**Background**

A rehabilitation laboratory studies how much a little help at the knee eases squatting and standing up. It needs a knee exoskeleton: a pair of powered braces, one strapped to each leg. Supply and control stay on the bench. The maker is a small workshop for laboratory devices.

**Goals**

- Add at least 4 N m of straightening torque at each knee, from straight to 105 degrees of bend. The wearer bends the knee.
- Take the knee from a 75 degree squat to nearly straight in 8 seconds. A pause before the next rise is acceptable.
- Let the wearer bend the knee against the drive at any time, also when the supply has failed, without working a release.
- Stop the knee firmly at straight and at full bend.
- Report the knee's angle to the bench.

**Constraints**

- Wearer: thigh up to 140 mm wide at 175 mm above the knee, knee 105 mm, calf 100 mm, ankle 80 mm.
- Each brace at most 560 mm long with the leg straight, and 250 mm wide over everything. The wearer stands with the knees' centres 250 mm apart.
- The pair weighs at most 3.5 kg.
- The wearer may load each knee joint of the frame with 16 N m. A hand may push with 150 N on whatever stands out furthest in front of the thigh or the shin.
- Anything hot stays at least 30 mm from the leg.
- The bench gives 12 V DC, 480 W for the pair, 3.3 V for small electronics, and compressed air at 2 bar through 6 mm hose.
- Use is indoors and dry, with an operator present.
- Ten pairs a year. This is a mid-priced research device: cost matters, but less than easy repair and change.
- There is no money for moulds or dies, and one person assembles by hand.

# The design

**Pulling without a gearbox**

The mechanical power is tiny: 4 N m at 9 degrees a second (0.16 rad/s) is 0.6 W. A motor at the knee could give that easily, but from 20 mN m it needs a reducer of 200:1. The wearer can't drive that backwards, so it needs a clutch that still lets go when the supply fails. A winch on the bench with sheathed cables keeps the weight off the leg. On a pulley of 40 mm radius it pulls 100 N, and the wearer drags stiff sheaths about and works against their friction.

I choose heated nitinol coil muscles. They are springs, so the wearer can always stretch them. A bought bundle of four strands pulls 24 N hot and 3 N cold, and takes 5 A at 12 V for each half. I run two bundles down the front of each leg. The price is efficiency: 480 W goes in for less than 2 W of work.

Two bundles give 48 N, so 4 N m needs a lever of 83 mm. Coils stretch a long way, so I can afford a longer one. The muscles' lugs sit 129 mm from the knee axis, on a bar that stands out like a kneecap. The lever shrinks as the knee bends. I expect 107 mm at full bend and count on 100 mm: 2 × 24 × 0.100 = 4.8 N m.

**A kneecap at half the angle**

The simplest knee bar would be fixed to the shin, say 16 degrees below level, where it suits a straight knee. The lower half of the muscle would then never change length as the knee bends, and so would do no work. At 105 degrees the upper half's line would pass only about 60 mm from the axis, which leaves about 3 N m. The bar must therefore stay between thigh and shin.

I hang it on two arms that swing on the knee's own axles. On the outer side, two equal 46 mm links run from pins 29 mm from the axis, one on the shin and one on the thigh. They meet on a 5 mm pin in a slot of the kneecap arm, which so halves the knee's angle whichever half of the muscle is hot. A pair of gear segments would do the same, but needs cut teeth and a close centre distance on welded frames. The links run on small spherical bearings, which forgive the frame's lean.

**Arms that stretch the strands again**

Above and below the knee the strands run over two more bars, on forks 185 and 146 mm long. Fixed forks would be simpler. I let them swing through 30 degrees, with an extension spring at each side, so that cooling strands are drawn long again even if the wearer stays upright. With 92 coils of 1 mm wire on a 4.5 mm mean diameter, the rate is 70,000 / (8 × 4.5³ × 92) = 1.0 N/mm. The thigh's springs are stretched by 18 to 29 mm, so they pull about 19 to 31 N. A cap screw's head in an arc slot of the frame stops each arm at both ends.

A 150 N push on the thigh bar gives 150 × 0.185 / 2 = 13.9 N m at each arm's pivot. There the 3 mm arm is 22.8 mm wide with a 16 mm bore, and sees about 81 MPa, or 163 MPa if one arm takes it all. 6061-T6 yields near 275 MPa. Grooved PTFE rollers keep the four strands apart.

**Frames that fit a tapering leg**

Moulded shells would fit best, but twenty of each frame a year won't pay for moulds. Each frame is two 3 mm plates of 5052-H32, which bends and welds well, with rolled bands welded flush between them. The thigh plates lean out by 5 degrees and their bands lie on a cone. The shin plates step in by 8 mm a side below the calf; straight ones would leave 15 mm of slack a side at an 80 mm ankle, even with 5 mm foam.

If the two sides share 16 N m, each shin plate carries 8 N m. At the weakest section, 28 × 3 mm less the spare strap slot and a cable tie's hole, that is at most 29 MPa. Welding pulls the frame about, so the pivot holes are drilled and reamed in a jig afterwards. The forks have spherical bearings for the thigh plates' lean and what error remains.

**The knee pivot and its stops**

A 6 mm wide ball bearing can't sit square in a 3 mm plate that leans. A milled wedge-shaped hub holds a 6900 bearing at each side, located on the plate by a 25 mm spigot and a 4 mm dowel. The axle is screwed from outside onto a bolt pressed through the shin plate. The bolt's head is only 1.5 mm high, and lies within a 3 mm foam ring.

A 10 mm post on the shin plate, 29 mm from the axis, makes both stops. At straight it meets a tab of the thigh plate; at 120 degrees it meets the hub's lug. The larger force is 16 / 0.0276 = 580 N, or 290 N a side. The tab, 14 mm wide and loaded 14 mm from its root, sees about 40 MPa when both sides share.

A magnet in the inner axle's head faces a small sensor board across 2.4 mm. A potentiometer would need a coupling in the same space.

**Current and air**

Plus goes to the knee bar and returns from the top and ankle bars, so one pair of lugs feeds both halves: 4 × 5 A = 20 A a leg. All bars are phenolic tube, because the frames are metal. Printed terminal collars sit on flats, where one M3 screw clamps a muscle's lug and a lead's ring. The leads run to one plug on the outer strut, with a loop at the knee.

The pause between rises is cooling time, so I use the bench's air. Behind each bundle stand two tubes with twelve 0.6 mm jets each, fed by 6 mm hose and push-in fittings. A clip on the inner shin plate takes a tug on the line.

**How ten pairs a year get made**

Plates, arms and links are laser cut; pins and axles are turned; collars and clips are printed. Nothing needs a die. Bearings, muscles, fittings, straps and plugs are bought.

1. Weld, ream and coat the frames, then press in the studs.
2. Screw the hubs to the thigh and slide it over the shin.
3. Press in the axle bolts, add the kneecap, and screw in the axles. Fit posts, links and sensor.
4. Mount the air tubes and the two end bars.
5. Close each fork on its own pivots and glue it there, so that the frame is its jig. Hook on the springs.
6. Hang the muscles, wire them, then fit foam and straps.

A worn muscle comes off with three M3 screws and two clipped-on thermistors.

**Against the brief**

- Torque, 4 N m: 4.8 N m by calculation; to be tested, since the pull is a rated figure.
- Range, 105 degrees: met, 120, with a stop at each end.
- Rise in 8 s: 72 degrees at an expected 10 degrees a second takes 7.2 s, plus the strands' warm-up, still to be worked out; to be tested.
- Bending against the drive: met. The peak is 72 N × 0.13 m = 9.4 N m, with no gear or brake.
- Angle signal: met, by the magnet's board and its cable to the leg's plug.
- Fit: met, with 151 mm clear at the upper thigh, 114 at the knee, 110 at the calf and 94 at the ankle.
- Length 560 mm: met, about 500. Width 250 mm: met, about 225 over the hose's bow. Two braces clear each other down to about 216 mm between knees, so this is no device for a narrow gait.
- Mass 3.5 kg: I estimate 2.8 to 3.0 kg; to be weighed.
- 16 N m and 150 N: to be tested. The arms worked out above stay below yield, and so do the plates at 29 and 40 MPa, as welded 5052 still yields near 90. A tab that meets its post alone sees 80 MPa, and must be widened. A sideways push on the 3 mm arms has yet to be worked out, and the studs pressed into 3 mm sheet need a proof load.
- Hot parts 30 mm off: met, about 40 mm at the end bars.
- Supply: 8 × 5 A × 12 V = 480 W, all there is, at the rated current; the bench must cap it, as a bundle of lower resistance draws more. The air fittings suit the hose and pressure given.
- Cost: not costed; prices must be gathered before release.
- Repair: a muscle changes easily; the rollers are shut in by glued collars and arms, which must both be made removable.

Weak spots. I accept only the first, since the brief asks for no more; the rest stay open. The bare strands and the knee bar's linkage must be put right and tested before anyone wears the braces; the model still lacks the guard, and its linkage is not yet sized for a wearer's push:

- The torque is about a tenth of what a deep squat takes.
- The halves work at an estimated 200 to 371 mm long, against a full-pull range of 192 to 385 mm, so each end has only about 4% in hand; the pull must be measured there, and the free length changed if it falls short.
- The strands are bare and run at about 90 °C, within reach of a hand, and go on pulling for some seconds after the current stops. An open guard, heat-proof and insulating, must keep fingers off them at every angle of knee and arms, even under a 150 N push; how warm it gets, and how much it slows the cooling, has to be tested.
- A leg's 48 jets add up to 13.6 mm², more than its hose's bore of 12.6 mm², so they will see well under 2 bar. One such hose from the bench feeds both legs' 27.1 mm². The jets must be fewer or finer, and the cooling time worked out.
- The knee bar is no handle: 150 N there puts 150 × 115 / 23.5 = 734 N on the slider pin at full bend. A wearer getting up from a squat will lean on it all the same, so the pin, the links and their studs must be made to carry that push; their sizes have to be worked out and proof-loaded.

design.py (build123d, millimetres) builds the pieces and their assembly, and ends with product, the parts list, where each made piece names the folder of its shop programs. Its other words: bodies: what moves as one, the first standing still; joins: how the copies of a body hold; joints: a tree, each at 0 in the pose drawn; flexible: thin and springy; stops: copies that meet at the end of a range; loops: pins that close a linkage; springs: their two ends; cables: drawn only; order: each copy with the way it comes from, and how far; show: about six seconds of the product at work; stands: false if it is held, hung or bolted down; mounted: what a wall, door or bench holds; tube: a soft hose that may be pinched shut; yearly: how many are made in a year; spec: the ratings, loads, sizes and flows of such a product; drives: what moves each axis. Part 1 of 3:

FILE: design.py
"""Knee exoskeleton, a pair: two-sided braces, straightened by heated nitinol coil muscles that run over five crossbars.

Leg coordinates: the origin on the knee axis, x across the leg, y backward, z up, the knee straight.
"""

import math

from build123d import *


# Stock and standard sizes
SHEET, BEND_R = 3, 4  # frames and arms
FOAM, THIN_FOAM = 5, 3  # linings and the heel pad; the pads on the struts
SLOT_L, SLOT_W = 42, 4  # for 38 webbing
STRAP_W, STRAP_T = 38, 1.2
M3, M4, M5, M6 = 3, 4, 5, 6
M3_CLEAR, M4_CLEAR, M5_CLOSE = 3.4, 4.5, 5.1
CORE, DRILL_OVER = {M5: 4.2, M6: 5}, 1.6  # a blind thread's drill, and how much deeper it goes
WAVE_WASHER, THIN_NUT = (7, 3.2, 0.5), (8, 2.5)  # DIN 137 M3: outside, bore, thickness; ISO 4035 M5: flats, height
CAP_HEAD_D = 8.5  # ISO 4762 M5
WINDOW_R, CORNER_R = 11, 3
LEAD_IN, JOURNAL_LEAD = 0.4, 0.2
END_PLAY, RUN_PLAY, PILOT_PLAY = 0.4, 0.04, 0.02
BALL_GRIP = 0.03  # a spherical bearing's interference in its strip

# Axes
KNEE_RANGE = 120  # from straight
KNEECAP_STRAIGHT = -16  # the kneecap arm above level at a straight knee
THIGH_ARM_IN, THIGH_ARM_OUT = 28, 58  # the tension arms' angles from their struts
SHIN_ARM_IN, SHIN_ARM_OUT = 39, 69
SHIN_ARM_DRAWN = 46  # where hot muscles and the shin arm's springs balance
THIGH_PIVOT, SHIN_PIVOT = (-44, 180), (-10, -222)  # y, z of the tension arms' pivots

# Thigh frame: two flared plates, and three bands on a cone, welded flush between them. On a plate, u runs backward and v up.
THIGH_IN, FLARE = 67, 5  # inner half width at the knee axis; lean of each side
ROLL_U, BAND_LEAN = -24, 9  # where the bands leave the flat side at v = 0; forward lean of that line
THIGH_FLAT = 19  # half width of the bands' flat front
THIGH_FRONT, THIGH_REAR, THIGH_LINING_U = -15, 16, -19
LOWER_BAND, MIDDLE_BAND, UPPER_BAND = (7, 29, 2), (89, 105, 8), (157, 193, 25)  # v from, v to, rise toward the front
THIGH_SLOT_U, LOWER_SLOT_V, UPPER_SLOT_V = 9, 72, 133
THIGH_ANCHOR = (0, 66)
EAR_R = 18  # round the knee's hub
REAR_TAB_U, REAR_TAB_W, REAR_TAB_BLEND = 35, 11, 6  # backs the hub's lug, which stops the knee at full bend
FRONT_TAB_V = -34  # stops it at straight

# Shin frame: two joggled plates, and two bands welded flush between them
SHIN_IN, ANKLE_IN, JOGGLE_Z = 60, 52, (-128, -194)  # inner half widths above and below the joggle
SHIN_ROLL_R, SHIN_ROLL_Y = 40, -24
SHIN_FRONT, SHIN_REAR, SHIN_END = -18, 10, -292
CALF_BAND, ANKLE_BAND = (-117, -77), (-282, -256)
SHIN_WINDOW_R = 5
CALF_SLOT, SPARE_SLOT, ANKLE_SLOT = (10, -90), (3, -161), (3, -264)  # y, z
CALF_EAR_Y, CALF_EAR_L = 17, 58
SHIN_LINING_Y = -15
STRAP_DEPTH = {"upper": 58, "lower": 46, "calf": 66, "ankle": 46}  # behind the struts' axis
HEEL_PAD_W, HEEL_PAD_H, HEEL_PAD_Z = 84, 56, -252
KNEE_PAD_D, KNEE_PAD_HOLE = 26, 15

# Knee pivot
BEARING_BORE, BEARING_OD, BEARING_W, BEARING_RACE = 10, 22, 6, 13.8  # 6900
BEARING_SEAT = BEARING_OD - 0.02  # N7
HUB_GAP, HUB_LIP, HUB_LIP_D, HUB_H, SPIGOT_D = 0.8, 1, 19, 8.5, 25
HUB_R, HUB_TANG_W, HUB_SCREWS_V = 15.5, 10, (21, 43)
DOWEL_D, DOWEL_L, DOWEL_V, DOWEL_IN = 4, 12, 32, 5  # clocks the hub and the sensor's cover
KNEECAP_X = 73  # the kneecap arms' inner faces
KNEE_BUSH, BUSH_FLANGE_T = (12, 14, 20), 1  # bore, seat, flange
AXLE_HEAD_H, AXLE_FLATS, AXLE_THREAD = 3.5, 14, 10.5  # for a 14 socket
BOLT_HEAD, BOLT_NECK_D, BOLT_L = (14, 1.5), 6.5, 12
BOLT_NECK_L, BOLT_GRIP, BOLT_RELIEF = 2.8, 0.06, (4.7, 1.6)  # its knurl bites into the shin plate
MAGNET_D, MAGNET_H, MAGNET_SEAT_D = 6, 2, 6.1
STOP_R, STOP_ANGLE, STOP_D, STOP_L = 29, -102, 10, 12.4

# Kneecap linkage: two equal links, from pins at STOP_R on shin and thigh, meet in a slot of the outer kneecap arm, which so halves the knee's angle
LINK_L, LINK_W, LINK_BOW, LINK_EYE_R, LINK_SPACER_L = 46, 10, 4, 9.5, 6.8
LINK_BALL = (5, 14, 6, 4, 10)  # GE 5: bore, outside, width of the ball and of the ring, ball
SLIDER_D, SLIDER_HEAD, SLIDER_SLOT_W, SLIDER_GRIP, SLIDER_TIP = 5, (9, 1.2), 5.3, 10.7, 1.2
E_CLIP, E_GROOVE_W = (9, 4, 0.7), 0.75  # DIN 6799 4: outside, groove, thickness

# Arms
THIGH_ARM_L, THIGH_ARM_W, SHIN_ARM_L, SHIN_ARM_W = 185, 23, 146, 20
KNEECAP_L, KNEECAP_HUB_R, KNEECAP_WAIST, SPACER_REACH = 115, 11, 13, 86
EYE_R = 12
THIGH_ARM_END = 12  # behind its pivot
THIGH_TAIL_R, THIGH_TAIL_ANGLE, THIGH_TAIL_W = 22, -40, 16  # the lever of the spring and of the stop screw
SHIN_TAIL_R, SHIN_TAIL_ANGLE = 18, 10
TAIL_SLOT_W, TAIL_EAR_W = 9.2, 18  # the stop screw's slot, and the plate round it
ARM_BALL, ARM_GAP = (8, 16, 8, 5, 13), 3  # GE 8, which takes up the flare and the frames' errors; the arm's distance from its plate
STUD_HEAD_H, STUD_FLATS, STUD_SHORT = 3, 10, 0.3  # for a 10 socket; its sleeve ends short of the plate, so that its head clamps the ball
POST_FLATS, POST_BODY, POST_H = 8, 10, 14  # for an 8 socket; its height is to the neck's middle
POST_PIN_D, POST_NECK_D, POST_NECK_W, POST_HEAD_H, POST_THREAD = 3.2, 2, 1.3, 1.2, 6.3  # the spring's 3.5 loop slips over the pin
SHIN_ANCHOR_Y = 0
SPRING_D, SPRING_WIRE, SPRING_COILS = 5.5, 1, 92  # 19 to 31 N

# Crossbars
BAR_D, BAR_WALL, GLUE_GAP = 16, 2, 0.2
TOP_BAR_L, ANKLE_BAR_L = 160, 116
KEY_W, KEYWAY_W, BAR_FLAT = 3, 3.2, 7  # an arm's keys bottom in a slot across the bar's end; a terminal collar sits on a flat
SLEEVE_D, SLEEVE_BORE, SLEEVE_PLAY = 19, 16.4, 0.25
GUIDE_D, GUIDE_L, GUIDE_BORE, GROOVE_W = 23, 19, 16.5, 3  # a roller with a groove for each strand
COLLAR_D, COLLAR_NOSE_D, COLLAR_L, COLLAR_LAND = 24, 20, 5, 2
BRACKET_IN, BRACKET_H, BRACKET_REACH = 24, 22, 21  # behind the top and ankle bars
BRACKET_SCREW, BRACKET_EDGE = (9, 12), 5  # the screws stand beside the bar, where a key reaches them
ANKLE_BAR_RISE = 4  # above its band's middle
TIE_W, TIE_T, TIE_HEAD = 2.5, 1, (5, 4.7, 3.6)
THIGH_TIE_X, KNEE_TIE_X, BLACK_TIE_X = 42, 22, 43

# Muscles and their terminals
STRANDS, STRAND_D, STRAND_PITCH = 4, 2, 4.5
MUSCLE_PULL, MUSCLE_PEAK, LEAST_LEVER = 24, 36, 100  # N a bundle; the lever is 130 at the most, and 107 at full bend
MUSCLE_FREE, MUSCLE_PLATEAU = 140, (192, 385)  # a half's length unstretched, and the lengths between which it gives its full pull
BUNDLE_X = {"top": 60, "thigh": 64, "knee": 55, "shin": 43, "ankle": 36}
LUG_TILT = 15  # the end lugs point along the mean run of their strands
LUG_T, LUG_EYE_D, LUG_NECK, FERRULE = 2, 10, 6.5, (18, 5, 3.6)
BELL_R, BELL_ANGLE = 5, 45  # the strands swing on the ferrule's bell mouth, and not on its crimp
TERMINAL_D, TERMINAL_L, TERMINAL_BOSS_W, TERMINAL_TOP = 22, 14, 11, 13.5
INSERT_D, INSERT_L = 4, 4
RING_D, RING_T, RING_HOLE, RING_NECK, RING_BARREL, RING_SLEEVE_D, RING_SLEEVE_L = 5.7, 0.75, 3.2, 5, 3.3, 4.3, 10  # M3 crimp ring
PROBE_CLIP, PROBE_BEAD_D, PROBE_AT, PROBE_STRAND = (2.6, 4), 1.2, 9, 1  # a thermistor on one strand of each half, where the lug no longer cools it
LEAD_D, SENSOR_CABLE_D, PROBE_LEAD_D, CORE_D = 2.4, 3, 1, 1
WRAP_T, TAPE_W, SHRINK_L = 0.5, 19, 18  # black tape on the air line, and a shrunk sleeve on the top leads

# Cooling air
PIPE_D, PIPE_WALL, PIPE_L = 18, 1.5, 96
JET_D, JET_PITCH, JET_PLACES, JET_FAN = 0.6, 5, 15, 4  # staggered to both sides; the places under the clip are left out
THIGH_JET_AIM = 8  # inward, at the bundle
CAP_D, CAP_SOCKET, PORT_CAP_L, BLIND_CAP_L, CAP_R, CAP_CHAMFER = 21, 10, 20, 15, 4, 2
ELBOW_D, ELBOW_PITCH, ELBOW_LT = 9.73, 0.907, 6  # G1/8
ELBOW_HEX, ELBOW_HEX_H, ELBOW_BODY, ELBOW_AXIS_H, ELBOW_REACH = 13, 5, 12.8, 14, 21
ELBOW_COLLAR, ELBOW_INSERT, ELBOW_ORIFICE = 2.5, 17, 4.2
HOSE_D = ELBOW_TUBE = 6
TEE_D, TEE_ARM, HOSE_IN = 9.5, 14, 10
THIGH_TUBE_AT, THIGH_TUBE_SPLAY, THIGH_TUBE_LEAN = (67, -88.5, 47), 4, 2  # the port's face
HOSE_BORE, HOSE_BEND_R, THIGH_HOSE_RUN, FEED_TEE = 4, 30, 36, (0, -86, -205)
CLIP_W, CLIP_WALL, CLIP_PAD, CLIP_SPARE = 13, 2.4, 4.5, 0.05  # behind the thigh bar
CLIP_TURNS, CLIP_SCREW_TURN = (40, 73), 66  # round the middle band from the side
SHIN_TUBE_X = 39
TONGUE_W, TONGUE_L, TUBE_TIE_AT = 12, 43, 9  # under the calf band, behind each shin tube, whose port cap is tied to it
FOOT_L, FOOT_LIFT, FOOT_TAB, FOOT_SCREW_DROP, FOOT_SEAT_DEPTH = 17, 3, (13, 16, 8.5), 9, 4  # behind the ankle bar
P_CLIP_W, P_CLIP_T, P_CLIP_REACH, P_CLIP_END = 10, 1.2, 11, 16  # holds the feed line on the inner shin plate

# Knee sensor and plugs
BOARD_W, BOARD_Z, BOARD_T, BOARD_HOLE = 20, (-7, 20), 1.6, 2.4
BOARD_SCREWS = ((-7, -3.5), (7, -3.5), (0, 9.5))
CHIP_ROOM, BOARD_POST_H, BOARD_POST_D, PILOT_D = 2.4, 4.8, 5, 1.7
COVER_W, COVER_Z, COVER_WALL, COVER_ROOM_Z, COVER_PLAY = 28, (-10.5, 38), 1.6, 25.5, 0.1
COVER_SKIRT_X, COVER_SKIRT_Z, COVER_SCREW_U, COVER_SEAT, COVER_WAY = 78, 4.5, 8, 3, (6, 10.5)
PLUG_BODY, PLUG_EAR_PITCH, PLUG_EAR_T, PLUG_AT = (15, 30, 13), 38, 3, (-10, -267)
SENSOR_PLUG = (7, 5, 22)
SENSOR_PLUG_AT, SENSOR_PLUG_TURN = (-81, -46, 14), 25

# Ways of the leads and hoses; x counts toward the leg's outer side
LOOM_Y, LOOM_OUT, LOOM_TIES_Z, LOOM_TIE_ROOM, TIE_HOLE, TIE_HOLE_Y = -21, 8, (-66, -143), 14, 3.5, -13.5
SENSOR_TIE_HOLE, SENSOR_TIE_ROOM = (-10.5, 45), 8
LEAD_PITCH, LEAD_TIES_X = 2.6, (-10, 10)
HOSE_SLOT, SENSOR_SLOT, PROBE_SLOTS = (-2, -3), (2.6, -0.3), ((2, -2.6), (3.2, -2.6), (2, -3.8), (3.2, -3.8))  # places in the loom
PROBE_RISE, PROBE_PITCH = 9, 1.3
TOP_WAY, SHRINK_AT = ((99, -134, 170), (101, -110, 95), (98, -60, 42), (96, 2, 4)), 1
KNEE_WAY = ((100, -118, 2), (101, -70, 12), (100, -14, 4))
ANKLE_WAY = ((80, -94, -250), (94, -66, -226), (104, -44, -200), (90, -20, -204))
INTO_LOOM, OUT_OF_LOOM, INTO_PLUG = (93, -20, -30), ((72, -24, -175), (86, -20, -200)), (76, -14, -234)
THIGH_HOSE_WAY, HOSE_BOW = ((16, -89, -2), (44, -86, 0), (72, -70, 14), (97, -52, 24)), ((110, -30, 2), (93, -30, -33))  # the bow pays out as the knee bends
SHIN_HOSE_WAY = ((54, -33, -166), (51, -60, -184), (48, -84, -196))
FEED_WAY, FEED_TAIL = ((-14, -88, -238), (-44, -88, -240), (-62, -60, -252)), (-72, 34, -264)
SENSOR_WAY, SENSOR_TURNS, SENSOR_V = ((-80, -8, 54), (-81, -22, 26)), (55, 80), 16
SENSOR_BOW = ((74, -52, 22), (94, -34, 10))

# The wearer's stance: knee centre; the shin's forward lean, side lean and turn; angles of the knee, thigh arm and shin arm
STANCE = {"right": ((-158, 81, 471), (-4, 13, 17), 2, THIGH_ARM_OUT, SHIN_ARM_OUT),
          "left": ((117, 61, 468), (-1, 2, 25), 4, THIGH_ARM_OUT, 48)}
SQUAT, STAND = 75, 3
OUTER = {"right": -1, "left": 1}
LINK_TEE = (100, 268, TEE_D / 2)  # on the floor, behind the left heel
LINK_WAY = {"right": ((-116, 160, 156), (-72, 195, 97), (-22, 234, 45), (28, 260, 14)), "left": ((30, 90, 170), (85, 160, 110), (150, 215, 45), (152, 256, 12))}
TAPED = (1, 3)  # the points of the right leg's line that carry a band of tape


def sin(angle):
    return math.sin(math.radians(angle))


def cos(angle):
    return math.cos(math.radians(angle))


def tan(angle):
    return math.tan(math.radians(angle))


def polar(radius, angle):
    return Vector(radius * cos(angle), radius * sin(angle))


def spot(place, x=0, y=0, z=0):
    return (place * Pos(x, y, z)).position


def way(place, x, y, z):
    return (spot(place, x, y, z) - place.position).normalized()


def across(side, x, y=0, z=0):
    """A place on that side of the leg whose z points outward."""
    return Plane((side * x, y, z), (0, side, 0), (side, 0, 0)).location


def corners(sketch, *points):
    return [sketch.vertices().sort_by_distance(Vector(*p))[0] for p in points]


FROM_BASE = (Align.CENTER, Align.CENTER, Align.MIN)
FROM_TOP = (Align.CENTER, Align.CENTER, Align.MAX)
FLIP = Rot(X=180)
SIDES = (1, -1)

# The thigh frame's cone
SIDE = Plane((THIGH_IN, 0, 0), (0, 1, 0), (cos(FLARE), 0, -sin(FLARE)))
ROLL_START = SIDE.from_local_coords((ROLL_U, 0))
ROLL_UP = SIDE.y_dir * cos(BAND_LEAN) - SIDE.x_dir * sin(BAND_LEAN)
CONE_ANGLE = math.degrees(math.atan(cos(BAND_LEAN) * tan(FLARE)))
CONE_NORMAL = (THIGH_IN - THIGH_FLAT) / cos(FLARE)
CONE_UP = ROLL_UP * cos(CONE_ANGLE) - SIDE.z_dir * sin(CONE_ANGLE)
CONE_AXIS = Axis(ROLL_START - SIDE.z_dir * CONE_NORMAL, -CONE_UP)
CONE_SWEEP = (SIDE.z_dir + CONE_UP * sin(CONE_ANGLE)).get_angle(Vector(0, -CONE_UP.Z, CONE_UP.Y))

# Sizes that follow from the others
SHIN_OUT, ANKLE_OUT = SHIN_IN + SHEET, ANKLE_IN + SHEET
CALF_FLAT, ANKLE_FLAT, BAND_R = SHIN_IN - SHIN_ROLL_R, ANKLE_IN - SHIN_ROLL_R, SHIN_ROLL_R + SHEET
JOGGLE = math.degrees(math.atan2(SHIN_IN - ANKLE_IN, JOGGLE_Z[0] - JOGGLE_Z[1]))
STOP = polar(STOP_R, STOP_ANGLE)
REAR_STOP = STOP_R * sin(STOP_ANGLE + KNEE_RANGE) + STOP_D / 2
EAR_V = SHEET * tan(FLARE)  # where the knee's axis leaves the thigh plate
HUB_X = SHIN_OUT + HUB_GAP
BEARING_X = HUB_X + HUB_LIP
AXLE_HEAD_X = KNEECAP_X + SHEET + BUSH_FLANGE_T + END_PLAY
BOARD_X = AXLE_HEAD_X + AXLE_HEAD_H + CHIP_ROOM
LID_X = BOARD_X + BOARD_T + BOARD_POST_H
LINK_SPREAD = STOP_ANGLE + 180 + KNEECAP_STRAIGHT  # from the kneecap arm to each link's pin, at a straight knee
LINK_PIN, LINK_OUT = polar(STOP_R, STOP_ANGLE - 2 * LINK_SPREAD), SHEET + LINK_SPACER_L + LINK_BALL[2] / 2
LINK_PIN_ON_PLATE = (LINK_PIN.X, (LINK_PIN.Y + LINK_OUT * sin(FLARE)) / cos(FLARE))
LOWER_LINK_X = SHIN_OUT + STOP_L + LINK_BALL[2] / 2
BALL_OUT = SHEET + ARM_BALL[2] / 2  # from a plate's inner face to the middle of its arm's ball
PIVOT_ON_PLATE = (THIGH_PIVOT[0], (THIGH_PIVOT[1] + BALL_OUT * sin(FLARE)) / cos(FLARE))
THIGH_ARM_X = SIDE.from_local_coords((*PIVOT_ON_PLATE, BALL_OUT)).X - ARM_BALL[2] / 2 + ARM_GAP
SHIN_ARM_X = ANKLE_OUT + ARM_GAP
THIGH_TAIL, SHIN_TAIL = polar(THIGH_TAIL_R, THIGH_TAIL_ANGLE), polar(SHIN_TAIL_R, SHIN_TAIL_ANGLE)
SLOT_CENTRE = (THIGH_PIVOT[0], (THIGH_PIVOT[1] + SHEET / 2 * sin(FLARE)) / cos(FLARE))  # of the thigh arm's stop slot
STOP_SCREW_OUT = Vector(*SLOT_CENTRE) + THIGH_TAIL.rotate(Axis.Z, 90 - THIGH_ARM_OUT)
THIGH_BAR_L, SHIN_BAR_L, KNEE_BAR_L = (round(2 * (x + SHEET + COLLAR_L)) for x in (THIGH_ARM_X, SHIN_ARM_X, KNEECAP_X))
THIGH_SLEEVE_L, SHIN_SLEEVE_L = (2 * (BUNDLE_X[part] - SLEEVE_PLAY) - GUIDE_L for part in ("thigh", "shin"))
END_SLEEVE_X = BUNDLE_X["thigh"] + GUIDE_L / 2 + SLEEVE_PLAY
END_SLEEVE_L = round(THIGH_ARM_X - COLLAR_L - END_SLEEVE_X - SLEEVE_PLAY, 1)
KNEE_SLEEVE_L, SPACER_SLEEVE_L = 2 * (BUNDLE_X["knee"] - SLEEVE_PLAY) - TERMINAL_L, 2 * (KNEECAP_X - SLEEVE_PLAY)
SPACER_BAR_L = 2 * (KNEECAP_X + SHEET)
SEAT_D = BAR_D + GLUE_GAP
SOCKET_D = PIPE_D + GLUE_GAP
LEAD_ON_BAR = (BAR_D + LEAD_D) / 2 + 0.1
STRANDS_X = [(k - (STRANDS - 1) / 2) * STRAND_PITCH for k in range(STRANDS)]
LUG_MOUTH = LUG_NECK + FERRULE[1] + BELL_R * sin(BELL_ANGLE) / 2


def shin_in(z):
    """The shin frame's inner half width at that height."""
    return min(SHIN_IN, max(ANKLE_IN, SHIN_IN + (z - JOGGLE_Z[0]) * tan(JOGGLE)))


def slider_reach(knee):
    """From the knee's axis to the pin on which the two links meet."""
    spread = LINK_SPREAD + knee / 2
    return STOP_R * cos(spread) + math.sqrt(LINK_L ** 2 - (STOP_R * sin(spread)) ** 2)


def on_cone(turn, v, out=0):
    """The plane that touches the thigh bands at that turn from the side, level with v on the side: y up the cone, z outward."""
    start = ROLL_START + ROLL_UP * (v / cos(BAND_LEAN)) + SIDE.z_dir * out
    turned = lambda vector: vector.rotate(Axis((0, 0, 0), CONE_AXIS.direction), turn)
    return Plane(CONE_AXIS.position + turned(start - CONE_AXIS.position), turned(ROLL_UP.cross(SIDE.z_dir)), turned(SIDE.z_dir))


def band_middle(band, turn):
    return (band[0] + band[1]) / 2 + band[2] * sin(90 * turn / CONE_SWEEP)


def roll_edge(v):
    """Where a level edge of the thigh frame's side runs into the cone."""
    return (ROLL_U - v * tan(BAND_LEAN), v)


def on_side(side, u, v, out=0):
    """A place on that side of the thigh frame, out from its inner face."""
    x, y, z = SIDE.from_local_coords((u, v, out))
    return Plane((side * x, y, z), (0, side, 0), (side * SIDE.z_dir.X, 0, SIDE.z_dir.Z)).location


def mirrored(place, side):
    """The same place on that side of the leg, for a piece that is symmetric about its own x = 0."""
    plane, flip = Plane(place), lambda v: Vector(side * v.X, v.Y, v.Z)
    return Plane(flip(plane.origin), flip(plane.x_dir) * side, flip(plane.z_dir)).location


def thigh_spring_ends(side, angle=THIGH_ARM_OUT):
    y, z, _ = Vector(*THIGH_PIVOT) + THIGH_TAIL.rotate(Axis.Z, 90 - angle)
    return Vector(side * (THIGH_ARM_X + SHEET + POST_H), y, z), spot(on_side(side, *THIGH_ANCHOR, SHEET + POST_H))


def shin_hook(side, angle):
    y, z, _ = Vector(*SHIN_PIVOT) + SHIN_TAIL.rotate(Axis.Z, angle - 90)
    return Vector(side * (SHIN_ARM_X + SHEET + POST_H), y, z)


SPRING_SPAN = (thigh_spring_ends(1)[0] - thigh_spring_ends(1)[1]).length
SHIN_HOOK = shin_hook(1, SHIN_ARM_OUT)
SHIN_ANCHOR = (SHIN_ANCHOR_Y, SHIN_HOOK.Z + math.sqrt(SPRING_SPAN ** 2 - (SHIN_HOOK.Y - SHIN_ANCHOR_Y) ** 2 - (SHIN_HOOK.X - SHIN_OUT - POST_H) ** 2))


def shin_spring_ends(side, angle):
    return shin_hook(side, angle), Vector(side * (SHIN_OUT + POST_H), *SHIN_ANCHOR)


# A spring's lengths are taken over its loops, which lie behind the posts' necks.
LOOP_SEAT, LOOP_L = POST_NECK_D / 2 + SPRING_WIRE, SPRING_D - SPRING_WIRE
SPRING_FREE = (SPRING_COILS + 1) * SPRING_WIRE + 2 * LOOP_L
SPRING_L = SPRING_SPAN + 2 * LOOP_SEAT
DRAWN_SPRING_L = (lambda a, b: (a - b).length)(*shin_spring_ends(1, STANCE["left"][-1])) + 2 * LOOP_SEAT

# Seats on the frames
TOP_SEAT = Pos(-THIGH_FLAT, 0, 0) * on_cone(CONE_SWEEP, band_middle(UPPER_BAND, CONE_SWEEP), SHEET).location
ANKLE_SEAT = Plane((0, SHIN_ROLL_Y - BAND_R, sum(ANKLE_BAND) / 2 + ANKLE_BAR_RISE), (-1, 0, 0), (0, -1, 0)).location
BRACKET_SCREWS = [Pos(side * BRACKET_SCREW[0], BRACKET_SCREW[1], 0) for side in SIDES]
CLIP_SEAT = on_cone(CLIP_SCREW_TURN, band_middle(MIDDLE_BAND, CLIP_SCREW_TURN), SHEET).location
THIGH_TUBE = Pos(*THIGH_TUBE_AT) * Rot(Y=THIGH_TUBE_SPLAY) * Rot(X=THIGH_TUBE_LEAN)
CLIP_ALONG = round((THIGH_TUBE.inverse() * CLIP_SEAT).position.Z)
TONGUE_TURN = math.degrees(math.acos((SHIN_TUBE_X - CALF_FLAT) / (BAND_R + CAP_D / 2)))  # round the calf band from the side
SHIN_TUBE_L = FOOT_LIFT + FOOT_L + PIPE_L + PORT_CAP_L - 2 * CAP_SOCKET
SHIN_TUBE = Pos(SHIN_TUBE_X, SHIN_ROLL_Y - (BAND_R + CAP_D / 2) * sin(TONGUE_TURN), ANKLE_BAND[1] + SHIN_TUBE_L) * Rot(Y=180)
FOOT_REACH = Vector(SHIN_TUBE_X - ANKLE_FLAT, SHIN_ROLL_Y - SHIN_TUBE.position.Y)
FOOT_TURN, FOOT_OUT = FOOT_REACH.get_angle(Vector(1, 0)), FOOT_REACH.length - BAND_R  # round the ankle band from the side; off its outer face
FOOT_SEAT = Pos(ANKLE_FLAT, SHIN_ROLL_Y, ANKLE_BAND[1] - FOOT_SCREW_DROP) * Rot(Z=90 - FOOT_TURN) * Rot(X=90) * Pos(0, 0, BAND_R)
THIGH_HOSE_BEND = spot(THIGH_TUBE, -THIGH_HOSE_RUN, 0, -ELBOW_AXIS_H)
THIGH_TEE = (0, THIGH_HOSE_BEND.Y, THIGH_HOSE_BEND.Z)
SHIN_TEE = (0, SHIN_TUBE.position.Y, SHIN_TUBE.position.Z + ELBOW_AXIS_H)


# ---------------------------------------------------------------- frames and linings

def half_band(band, inner, outer, steps=8):
    """Half of a band of the thigh, between two depths from the frame's inner face."""
    with BuildPart() as half:
        for k in range(steps + 1):
            turn = CONE_SWEEP * k / steps
            touch = on_cone(turn, band_middle(band, turn), (inner + outer) / 2)
            with BuildSketch(Plane(touch.origin, touch.z_dir, -touch.x_dir)):
                Rectangle(outer - inner, (band[1] - band[0]) / cos(BAND_LEAN))
        loft()
        extrude(half.faces().sort_by(Axis.X)[0], amount=THIGH_FLAT, dir=(-1, 0, 0))
    return half.part


def thigh_plate_outline():
    rear_stop = (REAR_STOP + END_PLAY + SHEET * sin(FLARE)) / cos(FLARE)
    front_stop = STOP.X - STOP_D / 2
    rear_tab = [(REAR_TAB_U, rear_stop), (REAR_TAB_U, REAR_STOP + REAR_TAB_W), (THIGH_REAR, REAR_STOP + REAR_TAB_W)]
    front_tab = [(roll_edge(LOWER_BAND[0])[0], FRONT_TAB_V), (front_stop, FRONT_TAB_V)]
    top = (THIGH_REAR, UPPER_BAND[1])
    edges = (UPPER_BAND[0], MIDDLE_BAND[1], MIDDLE_BAND[0], LOWER_BAND[1])
    windows = [(THIGH_FRONT, v) for v in edges]
    front = [p for a, b in (edges[:2], edges[2:]) for p in (roll_edge(a), (THIGH_FRONT, a), (THIGH_FRONT, b), roll_edge(b))]
    swing = (THIGH_TAIL_R, THIGH_TAIL_ANGLE + 90 - THIGH_ARM_OUT, THIGH_ARM_OUT - THIGH_ARM_IN)
    with BuildSketch() as side:
        Polygon((0, rear_stop), *rear_tab, top, roll_edge(UPPER_BAND[1]), *front, roll_edge(LOWER_BAND[0]), *front_tab, (front_stop, 0), align=None)
        Circle(EAR_R)
        fillet(corners(side, *windows), WINDOW_R)
        fillet(corners(side, top, *rear_tab, *front_tab, (EAR_R / 2, rear_stop)), CORNER_R)
        with Locations(SLOT_CENTRE):
            add(tail_slot(*swing, TAIL_EAR_W))
        fillet(corners(side, *((STOP_SCREW_OUT.X + u, top[1]) for u in (-TAIL_EAR_W / 2, TAIL_EAR_W / 2))), CORNER_R)
        with Locations((0, EAR_V)):
            Circle(SPIGOT_D / 2 - LEAD_IN, mode=Mode.SUBTRACT)  # opened after welding
        with Locations(SENSOR_TIE_HOLE):
            Circle(TIE_HOLE / 2, mode=Mode.SUBTRACT)
        with Locations([(u, v) for u in (-THIGH_SLOT_U, THIGH_SLOT_U) for v in (LOWER_SLOT_V, UPPER_SLOT_V)]):
            SlotOverall(SLOT_L, SLOT_W, rotation=90, mode=Mode.SUBTRACT)
        with Locations(SLOT_CENTRE):
            add(tail_slot(*swing, TAIL_SLOT_W, 0.2), mode=Mode.SUBTRACT)
    return side.sketch


def tail_slot(radius, start, swing, width, spare=0.0):
    """An arc about an arm's pivot, along which the head of its stop screw swings from start; the slot's ends stop the arm."""
    short = math.degrees(((TAIL_SLOT_W - CAP_HEAD_D) / 2 - spare) / radius)
    with BuildSketch(mode=Mode.PRIVATE) as slot:
        with BuildLine(mode=Mode.PRIVATE) as middle:
            CenterArc((0, 0), radius, start + short, swing - 2 * short)
        SlotArc(middle.line.edge(), width)
    return slot.sketch


# Holes that are drilled in a jig: the mouth (z outward), the diameter and how it is finished. The M5 holes take flush clinch studs, so that no head faces the leg.
PLUG_SCREWS = [(PLUG_AT[0], PLUG_AT[1] + side * PLUG_EAR_PITCH / 2) for side in SIDES]
THIGH_PLATE_HOLES = [(Pos(u, v, SHEET), d, how) for (u, v), d, how in (
    ((0, EAR_V), SPIGOT_D, "ream"), ((0, DOWEL_V), DOWEL_D + PILOT_PLAY, "ream"), *(((0, v), M4_CLEAR, "drill") for v in HUB_SCREWS_V),
    *((at, M5, "ream") for at in (LINK_PIN_ON_PLATE, THIGH_ANCHOR, PIVOT_ON_PLATE)), *(((side * COVER_SCREW_U, DOWEL_V), M3, "tap") for side in SIDES))]
SHIN_PLATE_HOLES = [(Pos(y, z, SHEET + shin_in(z) - SHIN_IN), d, how) for (y, z), d, how in (
    ((0, 0), BOLT_NECK_D, "ream"), *((at, M5, "ream") for at in ((STOP.X, STOP.Y), SHIN_ANCHOR, SHIN_PIVOT)), *((at, M3, "tap") for at in PLUG_SCREWS))]
UPPER_BAND_HOLES = [(TOP_SEAT * screw, M3, "tap") for screw in BRACKET_SCREWS]
MIDDLE_BAND_HOLES = [(mirrored(CLIP_SEAT, side), M3, "tap") for side in SIDES]
ANKLE_BAND_HOLES = [(mouth, M3, "tap") for screw, side in zip(BRACKET_SCREWS, SIDES) for mouth in (ANKLE_SEAT * screw, mirrored(FOOT_SEAT, side))]


def make_plate(outline, holes):
    with BuildPart() as plate:
        with BuildSketch():
            add(outline)
        extrude(amount=SHEET)
        for mouth, d, _ in holes:
            with Locations(mouth):
                Hole(d / 2)
    return plate.part


def make_thigh_plate():
    return make_plate(thigh_plate_outline(), THIGH_PLATE_HOLES)


def make_thigh_band(band, holes=()):
    with BuildPart() as whole:
        add(half_band(band, 0, SHEET))
        mirror(about=Plane.YZ)
        for mouth, d, _ in holes:
            with Locations(mouth):
                Hole(d / 2, 2 * SHEET)
    return whole.part


def make_upper_band():
    return make_thigh_band(UPPER_BAND, UPPER_BAND_HOLES)


def make_middle_band():
    return make_thigh_band(MIDDLE_BAND, MIDDLE_BAND_HOLES)


def make_lower_band():
    return make_thigh_band(LOWER_BAND)


def thigh_lining_end(band):
    """The flat end of a lining; the upper one runs on to the strut's rear edge."""
    rear = THIGH_REAR - 1 if band is UPPER_BAND else THIGH_LINING_U
    with BuildSketch() as end:
        Polygon(roll_edge(band[0]), (rear, band[0]), (rear, band[1]), roll_edge(band[1]), align=None)
        fillet(corners(end, (rear, band[0]), (rear, band[1])), CORNER_R)
    return end.sketch


def make_thigh_lining(band):
    with BuildPart() as lining:
        with BuildSketch(SIDE):
            add(thigh_lining_end(band))
        extrude(amount=-FOAM)
        add(half_band(band, -FOAM, 0))
        mirror(about=Plane.YZ)
    return lining.part


def make_upper_lining():
    return make_thigh_lining(UPPER_BAND)


def make_lower_lining():
    return make_thigh_lining(LOWER_BAND)


def shin_section(half_flat, inner, outer, rear):
    """The U of a band of the shin, between two depths from the frame's inner face, with legs back to y = rear."""
    with BuildSketch(mode=Mode.PRIVATE) as section:
        for depth, mode in ((outer, Mode.ADD), (inner, Mode.SUBTRACT)):
            radius = SHIN_ROLL_R + depth
            with Locations([(x, SHIN_ROLL_Y) for x in (-half_flat, half_flat)]):
                Circle(radius, mode=mode)
            with Locations((0, SHIN_ROLL_Y)):
                Rectangle(2 * half_flat, 2 * radius, mode=mode)
                Rectangle(2 * (half_flat + radius), SHIN_IN, align=(Align.CENTER, Align.MIN), mode=mode)
        with Locations((0, rear)):
            Rectangle(4 * SHIN_IN, 2 * SHIN_IN, align=(Align.CENTER, Align.MIN), mode=Mode.SUBTRACT)
    return section.sketch


SHIN_SWING = (SHIN_TAIL_R, SHIN_TAIL_ANGLE + SHIN_ARM_IN - 90, SHIN_ARM_OUT - SHIN_ARM_IN)


def shin_plate_outline(level=lambda z: z):
    """level: where a height of the frame lies in the outline."""
    width, middle = SHIN_REAR - SHIN_FRONT, (SHIN_REAR + SHIN_FRONT) / 2
    end, pivot = level(SHIN_END), (SHIN_PIVOT[0], level(SHIN_PIVOT[1]))
    with BuildSketch() as side:
        with Locations((middle, 0)):
            Circle(width / 2)
            Rectangle(width, -end, align=(Align.CENTER, Align.MAX))
        for low, high in (CALF_BAND, ANKLE_BAND):
            with Locations((SHIN_FRONT, level(low))):
                Rectangle(SHIN_FRONT - SHIN_ROLL_Y, high - low, align=(Align.MAX, Align.MIN))
        step, ear = CALF_EAR_Y - SHIN_REAR, CALF_EAR_L / 2
        with Locations((SHIN_REAR, CALF_SLOT[1])):
            Polygon((0, -ear - step), (step, -ear + step), (step, ear - step), (0, ear + step), align=None)
        fillet(corners(side, *((SHIN_FRONT, level(z)) for z in CALF_BAND + ANKLE_BAND)), SHIN_WINDOW_R)
        with Locations(pivot):
            add(tail_slot(*SHIN_SWING, TAIL_EAR_W))
        ear_ends = [(SHIN_REAR, pivot[1] + z) for z in (SHIN_TAIL_R / 2, -1.5 * SHIN_TAIL_R)]
        fillet(corners(side, (SHIN_FRONT, end), (SHIN_REAR, end), *ear_ends), CORNER_R)
        for y, z in (CALF_SLOT, SPARE_SLOT, ANKLE_SLOT):
            with Locations((y, level(z))):
                SlotOverall(level(z + SLOT_L / 2) - level(z - SLOT_L / 2), SLOT_W, rotation=90, mode=Mode.SUBTRACT)
        with Locations([(TIE_HOLE_Y, level(z)) for z in LOOM_TIES_Z]):
            Circle(TIE_HOLE / 2, mode=Mode.SUBTRACT)
        with Locations(pivot):
            add(tail_slot(*SHIN_SWING, TAIL_SLOT_W), mode=Mode.SUBTRACT)
    return side.sketch


def make_shin_plate():
    """z = 0 is its inner face at the knee."""
    lean, drop = SHEET * tan(JOGGLE / 2), ANKLE_IN - SHIN_IN
    inside = [(SHIN_IN, 0), (JOGGLE_Z[0], 0), (JOGGLE_Z[1], drop), (2 * SHIN_END, drop)]
    outside = [(v - lean, w + SHEET) for v, w in inside]
    with BuildPart() as plate:
        with BuildSketch(Plane.YZ) as section:
            Polygon(*inside[::-1], *outside, align=None)
            fillet(corners(section, inside[1], outside[2]), BEND_R)
            fillet(corners(section, inside[2], outside[1]), BEND_R + SHEET)
        extrude(amount=SHIN_IN, both=True)
        extrude(shin_plate_outline(), SHIN_IN, both=True, mode=Mode.INTERSECT)
        for mouth, d, _ in SHIN_PLATE_HOLES:
            with Locations(mouth):
                Hole(d / 2)
    return plate.part


def make_opposite_shin_plate():
    with BuildPart() as plate:
        add(mirror(make_shin_plate(), about=Plane.XY.offset(SHEET / 2), mode=Mode.PRIVATE))
    return plate.part


def make_shin_band(band, section, holes=()):
    with BuildPart() as whole:
        with BuildSketch(Plane.XY.offset(band[0])):
            add(section)
        extrude(amount=band[1] - band[0])
        for mouth, d, _ in holes:
            with Locations(mouth):
                Hole(d / 2, 2 * SHEET)
    return whole.part


def make_calf_band():
    section = shin_section(CALF_FLAT, 0, SHEET, SHIN_ROLL_Y)
    with BuildPart() as band:
        for side in SIDES:
            with BuildSketch(mirrored(Pos(CALF_FLAT, SHIN_ROLL_Y, CALF_BAND[0]) * Rot(Z=90 - TONGUE_TURN) * Rot(X=90), side)):
                RectangleRounded(TONGUE_W, 2 * TONGUE_L, CORNER_R)
            extrude(amount=2 * BAND_R)
        extrude(Plane.XY.offset(CALF_BAND[0]) * section, TONGUE_L + SHEET, dir=(0, 0, -1), mode=Mode.INTERSECT)
        add(make_shin_band(CALF_BAND, section))
    return band.part


def make_ankle_band():
    return make_shin_band(ANKLE_BAND, shin_section(ANKLE_FLAT, 0, SHEET, SHIN_ROLL_Y), ANKLE_BAND_HOLES)


def make_calf_lining():
    return make_shin_band(CALF_BAND, shin_section(CALF_FLAT, -FOAM, 0, SHIN_LINING_Y))


def make_ankle_lining():
    return make_shin_band(ANKLE_BAND, shin_section(ANKLE_FLAT, -FOAM, 0, SHIN_LINING_Y))


def make_knee_pad():  # keeps the axle bolt's flat head off the knee
    return make_ring(KNEE_PAD_D, KNEE_PAD_HOLE, THIN_FOAM)


def make_slot_pad():  # shuts the shin arm's stop slot toward the leg
    with BuildPart() as pad:
        extrude(tail_slot(*SHIN_SWING, TAIL_EAR_W), THIN_FOAM, dir=(0, 0, 1))
    return pad.part


def strap_arc(inner_x, edge_y, depth):
    """The centre's y and the inner radius of a strap's bow."""
    half, rise = inner_x + SHEET / 2, depth - edge_y - STRAP_T
    radius = (half ** 2 + rise ** 2) / (2 * rise)
    return depth - radius, radius


def strap_section(inner_x, slot_y, edge_y, depth):
    """A strap from above: a bow behind the leg, and a loop through the slot at each side."""
    centre, radius = strap_arc(inner_x, edge_y, depth)
    bar_y = slot_y + SLOT_W / 2
    with BuildSketch(mode=Mode.PRIVATE) as section:
        with Locations((0, centre)):
            Circle(radius + STRAP_T)
            Circle(radius, mode=Mode.SUBTRACT)
        with Locations((0, edge_y + STRAP_T / 2)):
            Rectangle(4 * radius, 4 * radius, align=(Align.CENTER, Align.MAX), mode=Mode.SUBTRACT)
        with Locations([(side * (inner_x + SHEET / 2), (bar_y + edge_y) / 2) for side in (1, -1)]):
            RectangleRounded(SHEET + 0.1 + 2 * STRAP_T, edge_y - bar_y + 2 * STRAP_T, STRAP_T)
            Rectangle(SHEET + 0.1, edge_y - bar_y, mode=Mode.SUBTRACT)
    return section.sketch


def make_shin_strap(slot, edge_y, depth):
    with BuildPart() as strap:
        with BuildSketch(Plane.XY.offset(slot[1])):
            add(strap_section(shin_in(slot[1]), slot[0], edge_y, depth))
        extrude(amount=STRAP_W / 2, both=True)
    return strap.part


def make_thigh_strap(slot_v, depth):
    middle = slot_v * cos(FLARE) - SHEET / 2 * sin(FLARE)
    with BuildPart() as strap:
        for z in (middle - STRAP_W / 2, middle + STRAP_W / 2):
            with BuildSketch(Plane.XY.offset(z)):
                add(Face(strap_section(THIGH_IN + z * tan(FLARE), THIGH_SLOT_U, THIGH_REAR, depth).face().outer_wire()))
        loft(ruled=True)
        with Locations([on_side(side, (THIGH_SLOT_U + SLOT_W / 2 + THIGH_REAR) / 2, slot_v, SHEET / 2) for side in (1, -1)]):
            Box(THIGH_REAR - THIGH_SLOT_U - SLOT_W / 2, 2 * STRAP_W, SHEET + 0.1, mode=Mode.SUBTRACT)
    return strap.part


HEEL_CENTRE, HEEL_R = strap_arc(ANKLE_IN, SHIN_REAR, STRAP_DEPTH["ankle"])
HEEL_SWEEP = math.degrees(HEEL_PAD_W / (HEEL_R - FOAM / 2))


def make_heel_pad():
    with BuildPart() as pad:
        with BuildSketch(Plane.XZ.rotated((0, 0, 90 - HEEL_SWEEP / 2))):
            with Locations((HEEL_R - FOAM / 2, 0)):
                Rectangle(FOAM, HEEL_PAD_H)
        revolve(axis=Axis.Z, revolution_arc=HEEL_SWEEP)
    return pad.part


# ---------------------------------------------------------------- knee pivot

def turned(*profile):
    """A piece of revolution about z, from its outline of (diameter, z)."""
    with BuildPart(mode=Mode.PRIVATE) as piece:
        with BuildSketch(Plane.XZ):
            Polygon(*((d / 2, z) for d, z in profile), align=None)
        revolve(axis=Axis.Z)
    return piece.part


def hub_outline():
    """A ring round the bearing, a tang for the screws, and the lug that meets the stop post at full bend."""
    top, lug_top = spot(on_side(1, 0, HUB_SCREWS_V[1])).Z, REAR_STOP + REAR_TAB_W
    with BuildSketch(mode=Mode.PRIVATE) as outline:
        Circle(HUB_R)
        with Locations((0, top / 2)):
            SlotCenterToCenter(top, HUB_TANG_W, rotation=90)
        with Locations((0, REAR_STOP)):
            Rectangle(REAR_TAB_U, REAR_TAB_W, align=(Align.MIN, Align.MIN))
        fillet(corners(outline, (-HUB_TANG_W / 2, HUB_R), (HUB_TANG_W / 2, lug_top), (HUB_R / 2, REAR_STOP)), REAR_TAB_BLEND)
        fillet(corners(outline, (REAR_TAB_U, REAR_STOP), (REAR_TAB_U, lug_top)), CORNER_R)
    return outline.sketch


HUB_WEDGE = across(1, HUB_X).inverse() * SIDE.location


def make_knee_hub():  # a wedge, which sets the bearing square to the knee's axis; its spigot and a dowel locate it on the flared side
    rim = SPIGOT_D - 2 * LEAD_IN
    with BuildPart() as hub:
        extrude(hub_outline(), HUB_H)
        split(bisect_by=Plane(HUB_WEDGE), keep=Keep.BOTTOM)
        with BuildSketch(Plane(HUB_WEDGE)):
            with Locations((0, EAR_V)):
                Circle((SPIGOT_D - PILOT_PLAY) / 2)
        extrude(amount=HUB_H)
        split(bisect_by=Plane.XY.offset(HUB_H), keep=Keep.BOTTOM)
        add(turned((rim, HUB_H), (rim + 2, HUB_H - 1), (rim + 2, HUB_H)), mode=Mode.SUBTRACT)  # the spigot's lead-in
        add(turned((0, 0), (HUB_LIP_D, 0), (HUB_LIP_D, HUB_LIP), (BEARING_SEAT, HUB_LIP), (BEARING_SEAT, HUB_H - LEAD_IN), (BEARING_SEAT + 2 * LEAD_IN, HUB_H), (0, HUB_H)),
            mode=Mode.SUBTRACT)  # 6900 bearing, N7
        with Locations([HUB_WEDGE * Pos(0, v, 0) for v in HUB_SCREWS_V]):
            Hole(M4 / 2)
        with Locations(HUB_WEDGE * Pos(0, DOWEL_V, 0)):
            Hole(DOWEL_D / 2)
    return hub.part


def make_opposite_knee_hub():
    with BuildPart() as hub:
        add(mirror(make_knee_hub(), about=Plane.YZ, mode=Mode.PRIVATE))
    return hub.part


def blind_thread(d, depth):
    """The outline of a blind tapped hole, from its drill's point down to its mouth at z = 0, as (diameter, z)."""
    drilled = depth + DRILL_OVER
    return [(0, drilled + CORE[d] / 2 / tan(59)), (CORE[d], drilled), (CORE[d], depth), (d, depth), (d, 0)]


def hexagon_end(flats, z, toward):
    """The 30 degree chamfer at the end of a hexagon that faces up (1) or down (-1), as (diameter, z)."""
    over_corners = flats / cos(30) + LEAD_IN
    return [(over_corners, z - toward * (over_corners - flats) / 2 * tan(30)), (flats, z)][::toward]


def make_from_hexagon(flats, *profile):
    """A piece that is turned from hexagon bar, from its outline of (diameter, z)."""
    with BuildPart() as piece:
        with BuildSketch():
            RegularPolygon(flats / 2, 6, major_radius=False)
        extrude(amount=max(z for _, z in profile))
        add(turned(*profile), mode=Mode.INTERSECT)
    return piece.part


AXLE_JOURNAL, AXLE_SHOULDER = (x - SHIN_OUT for x in (BEARING_X + BEARING_W, AXLE_HEAD_X))
AXLE_L = AXLE_SHOULDER + AXLE_HEAD_H


def axle_shank():
    """The axle's outline from its tip, which seats on the shin plate's outer face, to its head, as (diameter, z)."""
    seat, run, lead = BEARING_BORE - PILOT_PLAY / 2, KNEE_BUSH[0] - RUN_PLAY, JOURNAL_LEAD
    return [(seat - 2 * LEAD_IN, 0), (seat, LEAD_IN), (seat, AXLE_JOURNAL), (run - 2 * lead, AXLE_JOURNAL), (run, AXLE_JOURNAL + lead), (run, AXLE_SHOULDER)]


def make_knee_axle():  # screwed on from outside; each axle's shoulder holds the thigh against one way
    head = hexagon_end(AXLE_FLATS, AXLE_L, 1)
    pocket = [(MAGNET_SEAT_D, AXLE_L), (MAGNET_SEAT_D, AXLE_L - MAGNET_H), (0, AXLE_L - MAGNET_H)]  # for the sensor's magnet
    return make_from_hexagon(AXLE_FLATS, *blind_thread(M6, AXLE_THREAD), *axle_shank(), (head[0][0], AXLE_SHOULDER), *head, *pocket)


def bolt_shank():
    """The axle bolt's outline from its tip to its head, which bears on the shin plate's inner face at z = 0, as (diameter, z)."""
    neck, (relief_d, relief_w) = BOLT_NECK_D + BOLT_GRIP, BOLT_RELIEF
    return [(CORE[M6] - 0.2, BOLT_L), (M6, BOLT_L - 0.6), (M6, BOLT_NECK_L + relief_w), (relief_d, BOLT_NECK_L + relief_w), (relief_d, BOLT_NECK_L),
            (M6, BOLT_NECK_L), (neck, BOLT_NECK_L - LEAD_IN), (neck, 0)]


def make_axle_bolt():  # pressed in from inside like a wheel stud, once the thigh frame stands over the shin
    head_d, head_h = BOLT_HEAD
    with BuildPart() as bolt:
        add(turned((0, BOLT_L), *bolt_shank(), (head_d, 0), (head_d, -head_h), (0, -head_h)))
        chamfer(bolt.edges().sort_by(Axis.Z)[0], 2 * LEAD_IN)
    return bolt.part


def make_spacer(length):
    with BuildPart() as spacer:
        Cylinder(STOP_D / 2, length, align=FROM_BASE)
        chamfer(spacer.edges().filter_by(GeomType.CIRCLE), LEAD_IN)
        Hole(M5_CLOSE / 2)
    return spacer.part


def make_stop_post():  # a nut clamps it on its stud
    return make_spacer(STOP_L)


def make_link_spacer():
    return make_spacer(LINK_SPACER_L)


def link_outline():
    """The eye is at the origin, the slider's hole on +x; the link is bowed toward +y, clear of the knee's axle."""
    with BuildSketch(mode=Mode.PRIVATE) as outline:
        with BuildLine(mode=Mode.PRIVATE) as middle:
            ThreePointArc((0, 0), (LINK_L / 2, LINK_BOW), (LINK_L, 0))
        SlotArc(middle.line.edge(), LINK_W)
        Circle(LINK_EYE_R)
        fillet(outline.vertices().filter_by(lambda v: abs(Vector(v).length - LINK_EYE_R) < 0.01 and abs(v.Y) > 1), WINDOW_R)
    return outline.sketch


LINK_HOLES = [(Pos(0, 0, SHEET), LINK_BALL[1] - BALL_GRIP, "ream"), (Pos(LINK_L, 0, SHEET), M5_CLOSE, "drill")]


def make_kneecap_link():
    return make_plate(link_outline(), LINK_HOLES)


SLIDER_L = SLIDER_GRIP + E_GROOVE_W + SLIDER_TIP


def make_slider_pin():  # its head lies on the kneecap arm's inner face, at z = 0; greased
    with BuildPart() as pin:
        Cylinder(SLIDER_D / 2, SLIDER_L, align=FROM_BASE)
        Cylinder(SLIDER_HEAD[0] / 2, SLIDER_HEAD[1], align=FROM_TOP)
        chamfer([pin.edges().sort_by(Axis.Z)[k] for k in (0, -1)], LEAD_IN)
        with BuildSketch(Plane.XY.offset(SLIDER_GRIP)):
            Circle(SLIDER_D)
            Circle(E_CLIP[1] / 2, mode=Mode.SUBTRACT)
        extrude(amount=E_GROOVE_W, mode=Mode.SUBTRACT)
    return pin.part


# ---------------------------------------------------------------- arms

def keyed_eye():
    """The hole for a bar's end, with two keys that bottom in its slot: they set the fork's width and keep it square."""
    with BuildSketch(mode=Mode.PRIVATE) as eye:
        Circle(SEAT_D / 2)
        with Locations([(0, side * BAR_D / 2) for side in SIDES]):
            Rectangle(KEY_W, 2 * BAR_WALL, mode=Mode.SUBTRACT)
    return eye.sketch


def thigh_arm_outline():
    """The pivot is at the origin; the arm points to -x."""
    root = [(THIGH_ARM_END, -THIGH_ARM_W / 2), (THIGH_ARM_END, THIGH_ARM_W / 2)]
    with BuildSketch(mode=Mode.PRIVATE) as outline:
        Polygon(*root, (-THIGH_ARM_L, SHIN_ARM_W / 2), (-THIGH_ARM_L, -SHIN_ARM_W / 2), align=None)
        with Locations(THIGH_TAIL / 2):
            SlotCenterToCenter(THIGH_TAIL_R, THIGH_TAIL_W, rotation=THIGH_TAIL_ANGLE)
        fillet(outline.vertices().filter_by_position(Axis.X, -THIGH_ARM_END, THIGH_ARM_END), CORNER_R)
        with Locations((-THIGH_ARM_L, 0)):
            Circle(EYE_R)
            add(keyed_eye(), mode=Mode.SUBTRACT)
    return outline.sketch

def shin_arm_outline():
    with BuildSketch(mode=Mode.PRIVATE) as outline:
        Rectangle(SHIN_ARM_L, SHIN_ARM_W, align=(Align.MAX, Align.CENTER))
        with Locations(SHIN_TAIL / 2):
            SlotCenterToCenter(SHIN_TAIL_R, SHIN_ARM_W, rotation=SHIN_TAIL_ANGLE)
        with Locations((0, 0), (-SHIN_ARM_L, 0)):
            Circle(EYE_R)
        with Locations((-SHIN_ARM_L, 0)):
            add(keyed_eye(), mode=Mode.SUBTRACT)
    return outline.sketch


def kneecap_arm_outline():
    near, far = slider_reach(KNEE_RANGE) - 1, slider_reach(0) + 1
    with BuildSketch(mode=Mode.PRIVATE) as outline:
        Rectangle(KNEECAP_L, KNEECAP_WAIST, align=(Align.MAX, Align.CENTER))
        Circle(KNEECAP_HUB_R)
        with Locations((-(KNEECAP_L + SPACER_REACH) / 2, 0)):
            SlotCenterToCenter(KNEECAP_L - SPACER_REACH, 2 * EYE_R)
        fillet([v for v in outline.vertices() if abs(abs(v.Y) - KNEECAP_WAIST / 2) < 0.01], WINDOW_R)
        with Locations((-KNEECAP_L, 0), (-SPACER_REACH, 0)):
            add(keyed_eye(), mode=Mode.SUBTRACT)
        with Locations((-(near + far) / 2, 0)):  # for the links' slider pin
            SlotCenterToCenter(far - near, SLIDER_SLOT_W, mode=Mode.SUBTRACT)
    return outline.sketch


THIGH_ARM_HOLES, SHIN_ARM_HOLES = ([(Pos(0, 0, SHEET), ARM_BALL[1] - BALL_GRIP, "ream"), (Pos(tail.X, tail.Y, SHEET), M5_CLOSE, "drill")] for tail in (THIGH_TAIL, SHIN_TAIL))
KNEECAP_ARM_HOLES = [(Pos(0, 0, SHEET), KNEE_BUSH[1], "ream")]


def make_thigh_arm():
    return make_plate(thigh_arm_outline(), THIGH_ARM_HOLES)


def make_shin_arm():
    return make_plate(shin_arm_outline(), SHIN_ARM_HOLES)


def make_kneecap_arm():
    return make_plate(kneecap_arm_outline(), KNEECAP_ARM_HOLES)


def make_ring(outside, bore, length):
    with BuildPart() as ring:
        with BuildSketch():
            Circle(outside / 2)
            Circle(bore / 2, mode=Mode.SUBTRACT)
        extrude(amount=length)
    return ring.part


STUD_SLEEVE_L = ARM_BALL[2] - STUD_SHORT


def stud_shank():
    """An arm's pivot from its tip at z = 0 to its head, as (diameter, z)."""
    seat = ARM_BALL[0] - PILOT_PLAY
    return [(seat - 2 * LEAD_IN, 0), (seat, LEAD_IN), (seat, STUD_SLEEVE_L)]


def make_pivot_stud():  # tapped through, and screwed on its clinch stud from outside
    top = STUD_SLEEVE_L + STUD_HEAD_H
    head = hexagon_end(STUD_FLATS, top, 1)
    return make_from_hexagon(STUD_FLATS, (M5, 0), *stud_shank(), (head[0][0], STUD_SLEEVE_L), *head, (M5, top))


POST_NECK = (POST_H - POST_NECK_W / 2, POST_H + POST_NECK_W / 2)
POST_L = POST_NECK[1] + POST_HEAD_H


def make_spring_post():
    """Stands on z = 0. The spring's loop slips over its pin and drops into the neck, with the coils clear of the hexagon."""
    low, high = POST_NECK
    pin = [(POST_PIN_D, POST_BODY), (POST_PIN_D, low), (POST_NECK_D, low), (POST_NECK_D, high), (POST_PIN_D, high),
           (POST_PIN_D, POST_L - LEAD_IN), (POST_PIN_D - 2 * LEAD_IN, POST_L), (0, POST_L)]
    return make_from_hexagon(POST_FLATS, *blind_thread(M5, POST_THREAD), *hexagon_end(POST_FLATS, 0, -1), *hexagon_end(POST_FLATS, POST_BODY, 1), *pin)


def make_spring(length):
    loop_r = (SPRING_D - SPRING_WIRE) / 2
    with BuildPart() as spring:
        with Locations((0, 0, length / 2)):
            Cylinder(SPRING_D / 2, length - 2 * LOOP_L)
            Hole(loop_r - SPRING_WIRE / 2)
        for z in (SPRING_D / 2, length - SPRING_D / 2):
            with Locations((0, 0, z)):
                Torus(loop_r, SPRING_WIRE / 2 - 0.01, rotation=(90, 0, 0))
    return spring.part


def make_arm_spring():
    return make_spring(SPRING_L)


def make_drawn_arm_spring():  # the same spring, on an arm that its strands have drawn in
    return make_spring(DRAWN_SPRING_L)


# ---------------------------------------------------------------- crossbars

BARS = {"Top bar": (TOP_BAR_L, None, BUNDLE_X["top"]), "Thigh bar": (THIGH_BAR_L, THIGH_ARM_X, None), "Knee bar": (KNEE_BAR_L, KNEECAP_X, BUNDLE_X["knee"]),
        "Spacer bar": (SPACER_BAR_L, KNEECAP_X, None), "Shin bar": (SHIN_BAR_L, SHIN_ARM_X, None), "Ankle bar": (ANKLE_BAR_L, None, BUNDLE_X["ankle"])}


def make_bar(length, arms, terminals):
    """An insulating tube along x. Its ends are slotted down to its arms; a live bar's flats end at the shoulders for its terminal collars."""
    with BuildPart() as bar:
        with BuildSketch(Plane.YZ):
            Circle(BAR_D / 2)
            Circle(BAR_D / 2 - BAR_WALL, mode=Mode.SUBTRACT)
        extrude(amount=length / 2, both=True)
        if arms:
            with Locations([(side * (arms + length / 2), 0, 0) for side in SIDES]):
                Box(length, 2 * BAR_D, KEYWAY_W, mode=Mode.SUBTRACT)
        if terminals:
            with Locations([(side * (terminals - TERMINAL_L / 2 + length / 2), 0, BAR_FLAT) for side in SIDES]):
                Box(length, BAR_D, BAR_D, align=FROM_BASE, mode=Mode.SUBTRACT)
    return bar.part


def make_top_bar():
    return make_bar(*BARS["Top bar"])


def make_thigh_bar():
    return make_bar(*BARS["Thigh bar"])


def make_knee_bar():
    return make_bar(*BARS["Knee bar"])


def make_spacer_bar():
    return make_bar(*BARS["Spacer bar"])


def make_shin_bar():
    return make_bar(*BARS["Shin bar"])


def make_ankle_bar():
    return make_bar(*BARS["Ankle bar"])


def make_sleeve(length):
    with BuildPart() as sleeve:
        with BuildSketch(Plane.YZ):
            Circle(SLEEVE_D / 2)
            Circle(SLEEVE_BORE / 2, mode=Mode.SUBTRACT)
        extrude(amount=length / 2, both=True)
    return sleeve.part


def make_thigh_sleeve():
    return make_sleeve(THIGH_SLEEVE_L)


def make_shin_sleeve():
    return make_sleeve(SHIN_SLEEVE_L)


def make_knee_sleeve():
    return make_sleeve(KNEE_SLEEVE_L)


def make_spacer_sleeve():
    return make_sleeve(SPACER_SLEEVE_L)


def make_end_sleeve():
    return make_sleeve(END_SLEEVE_L)
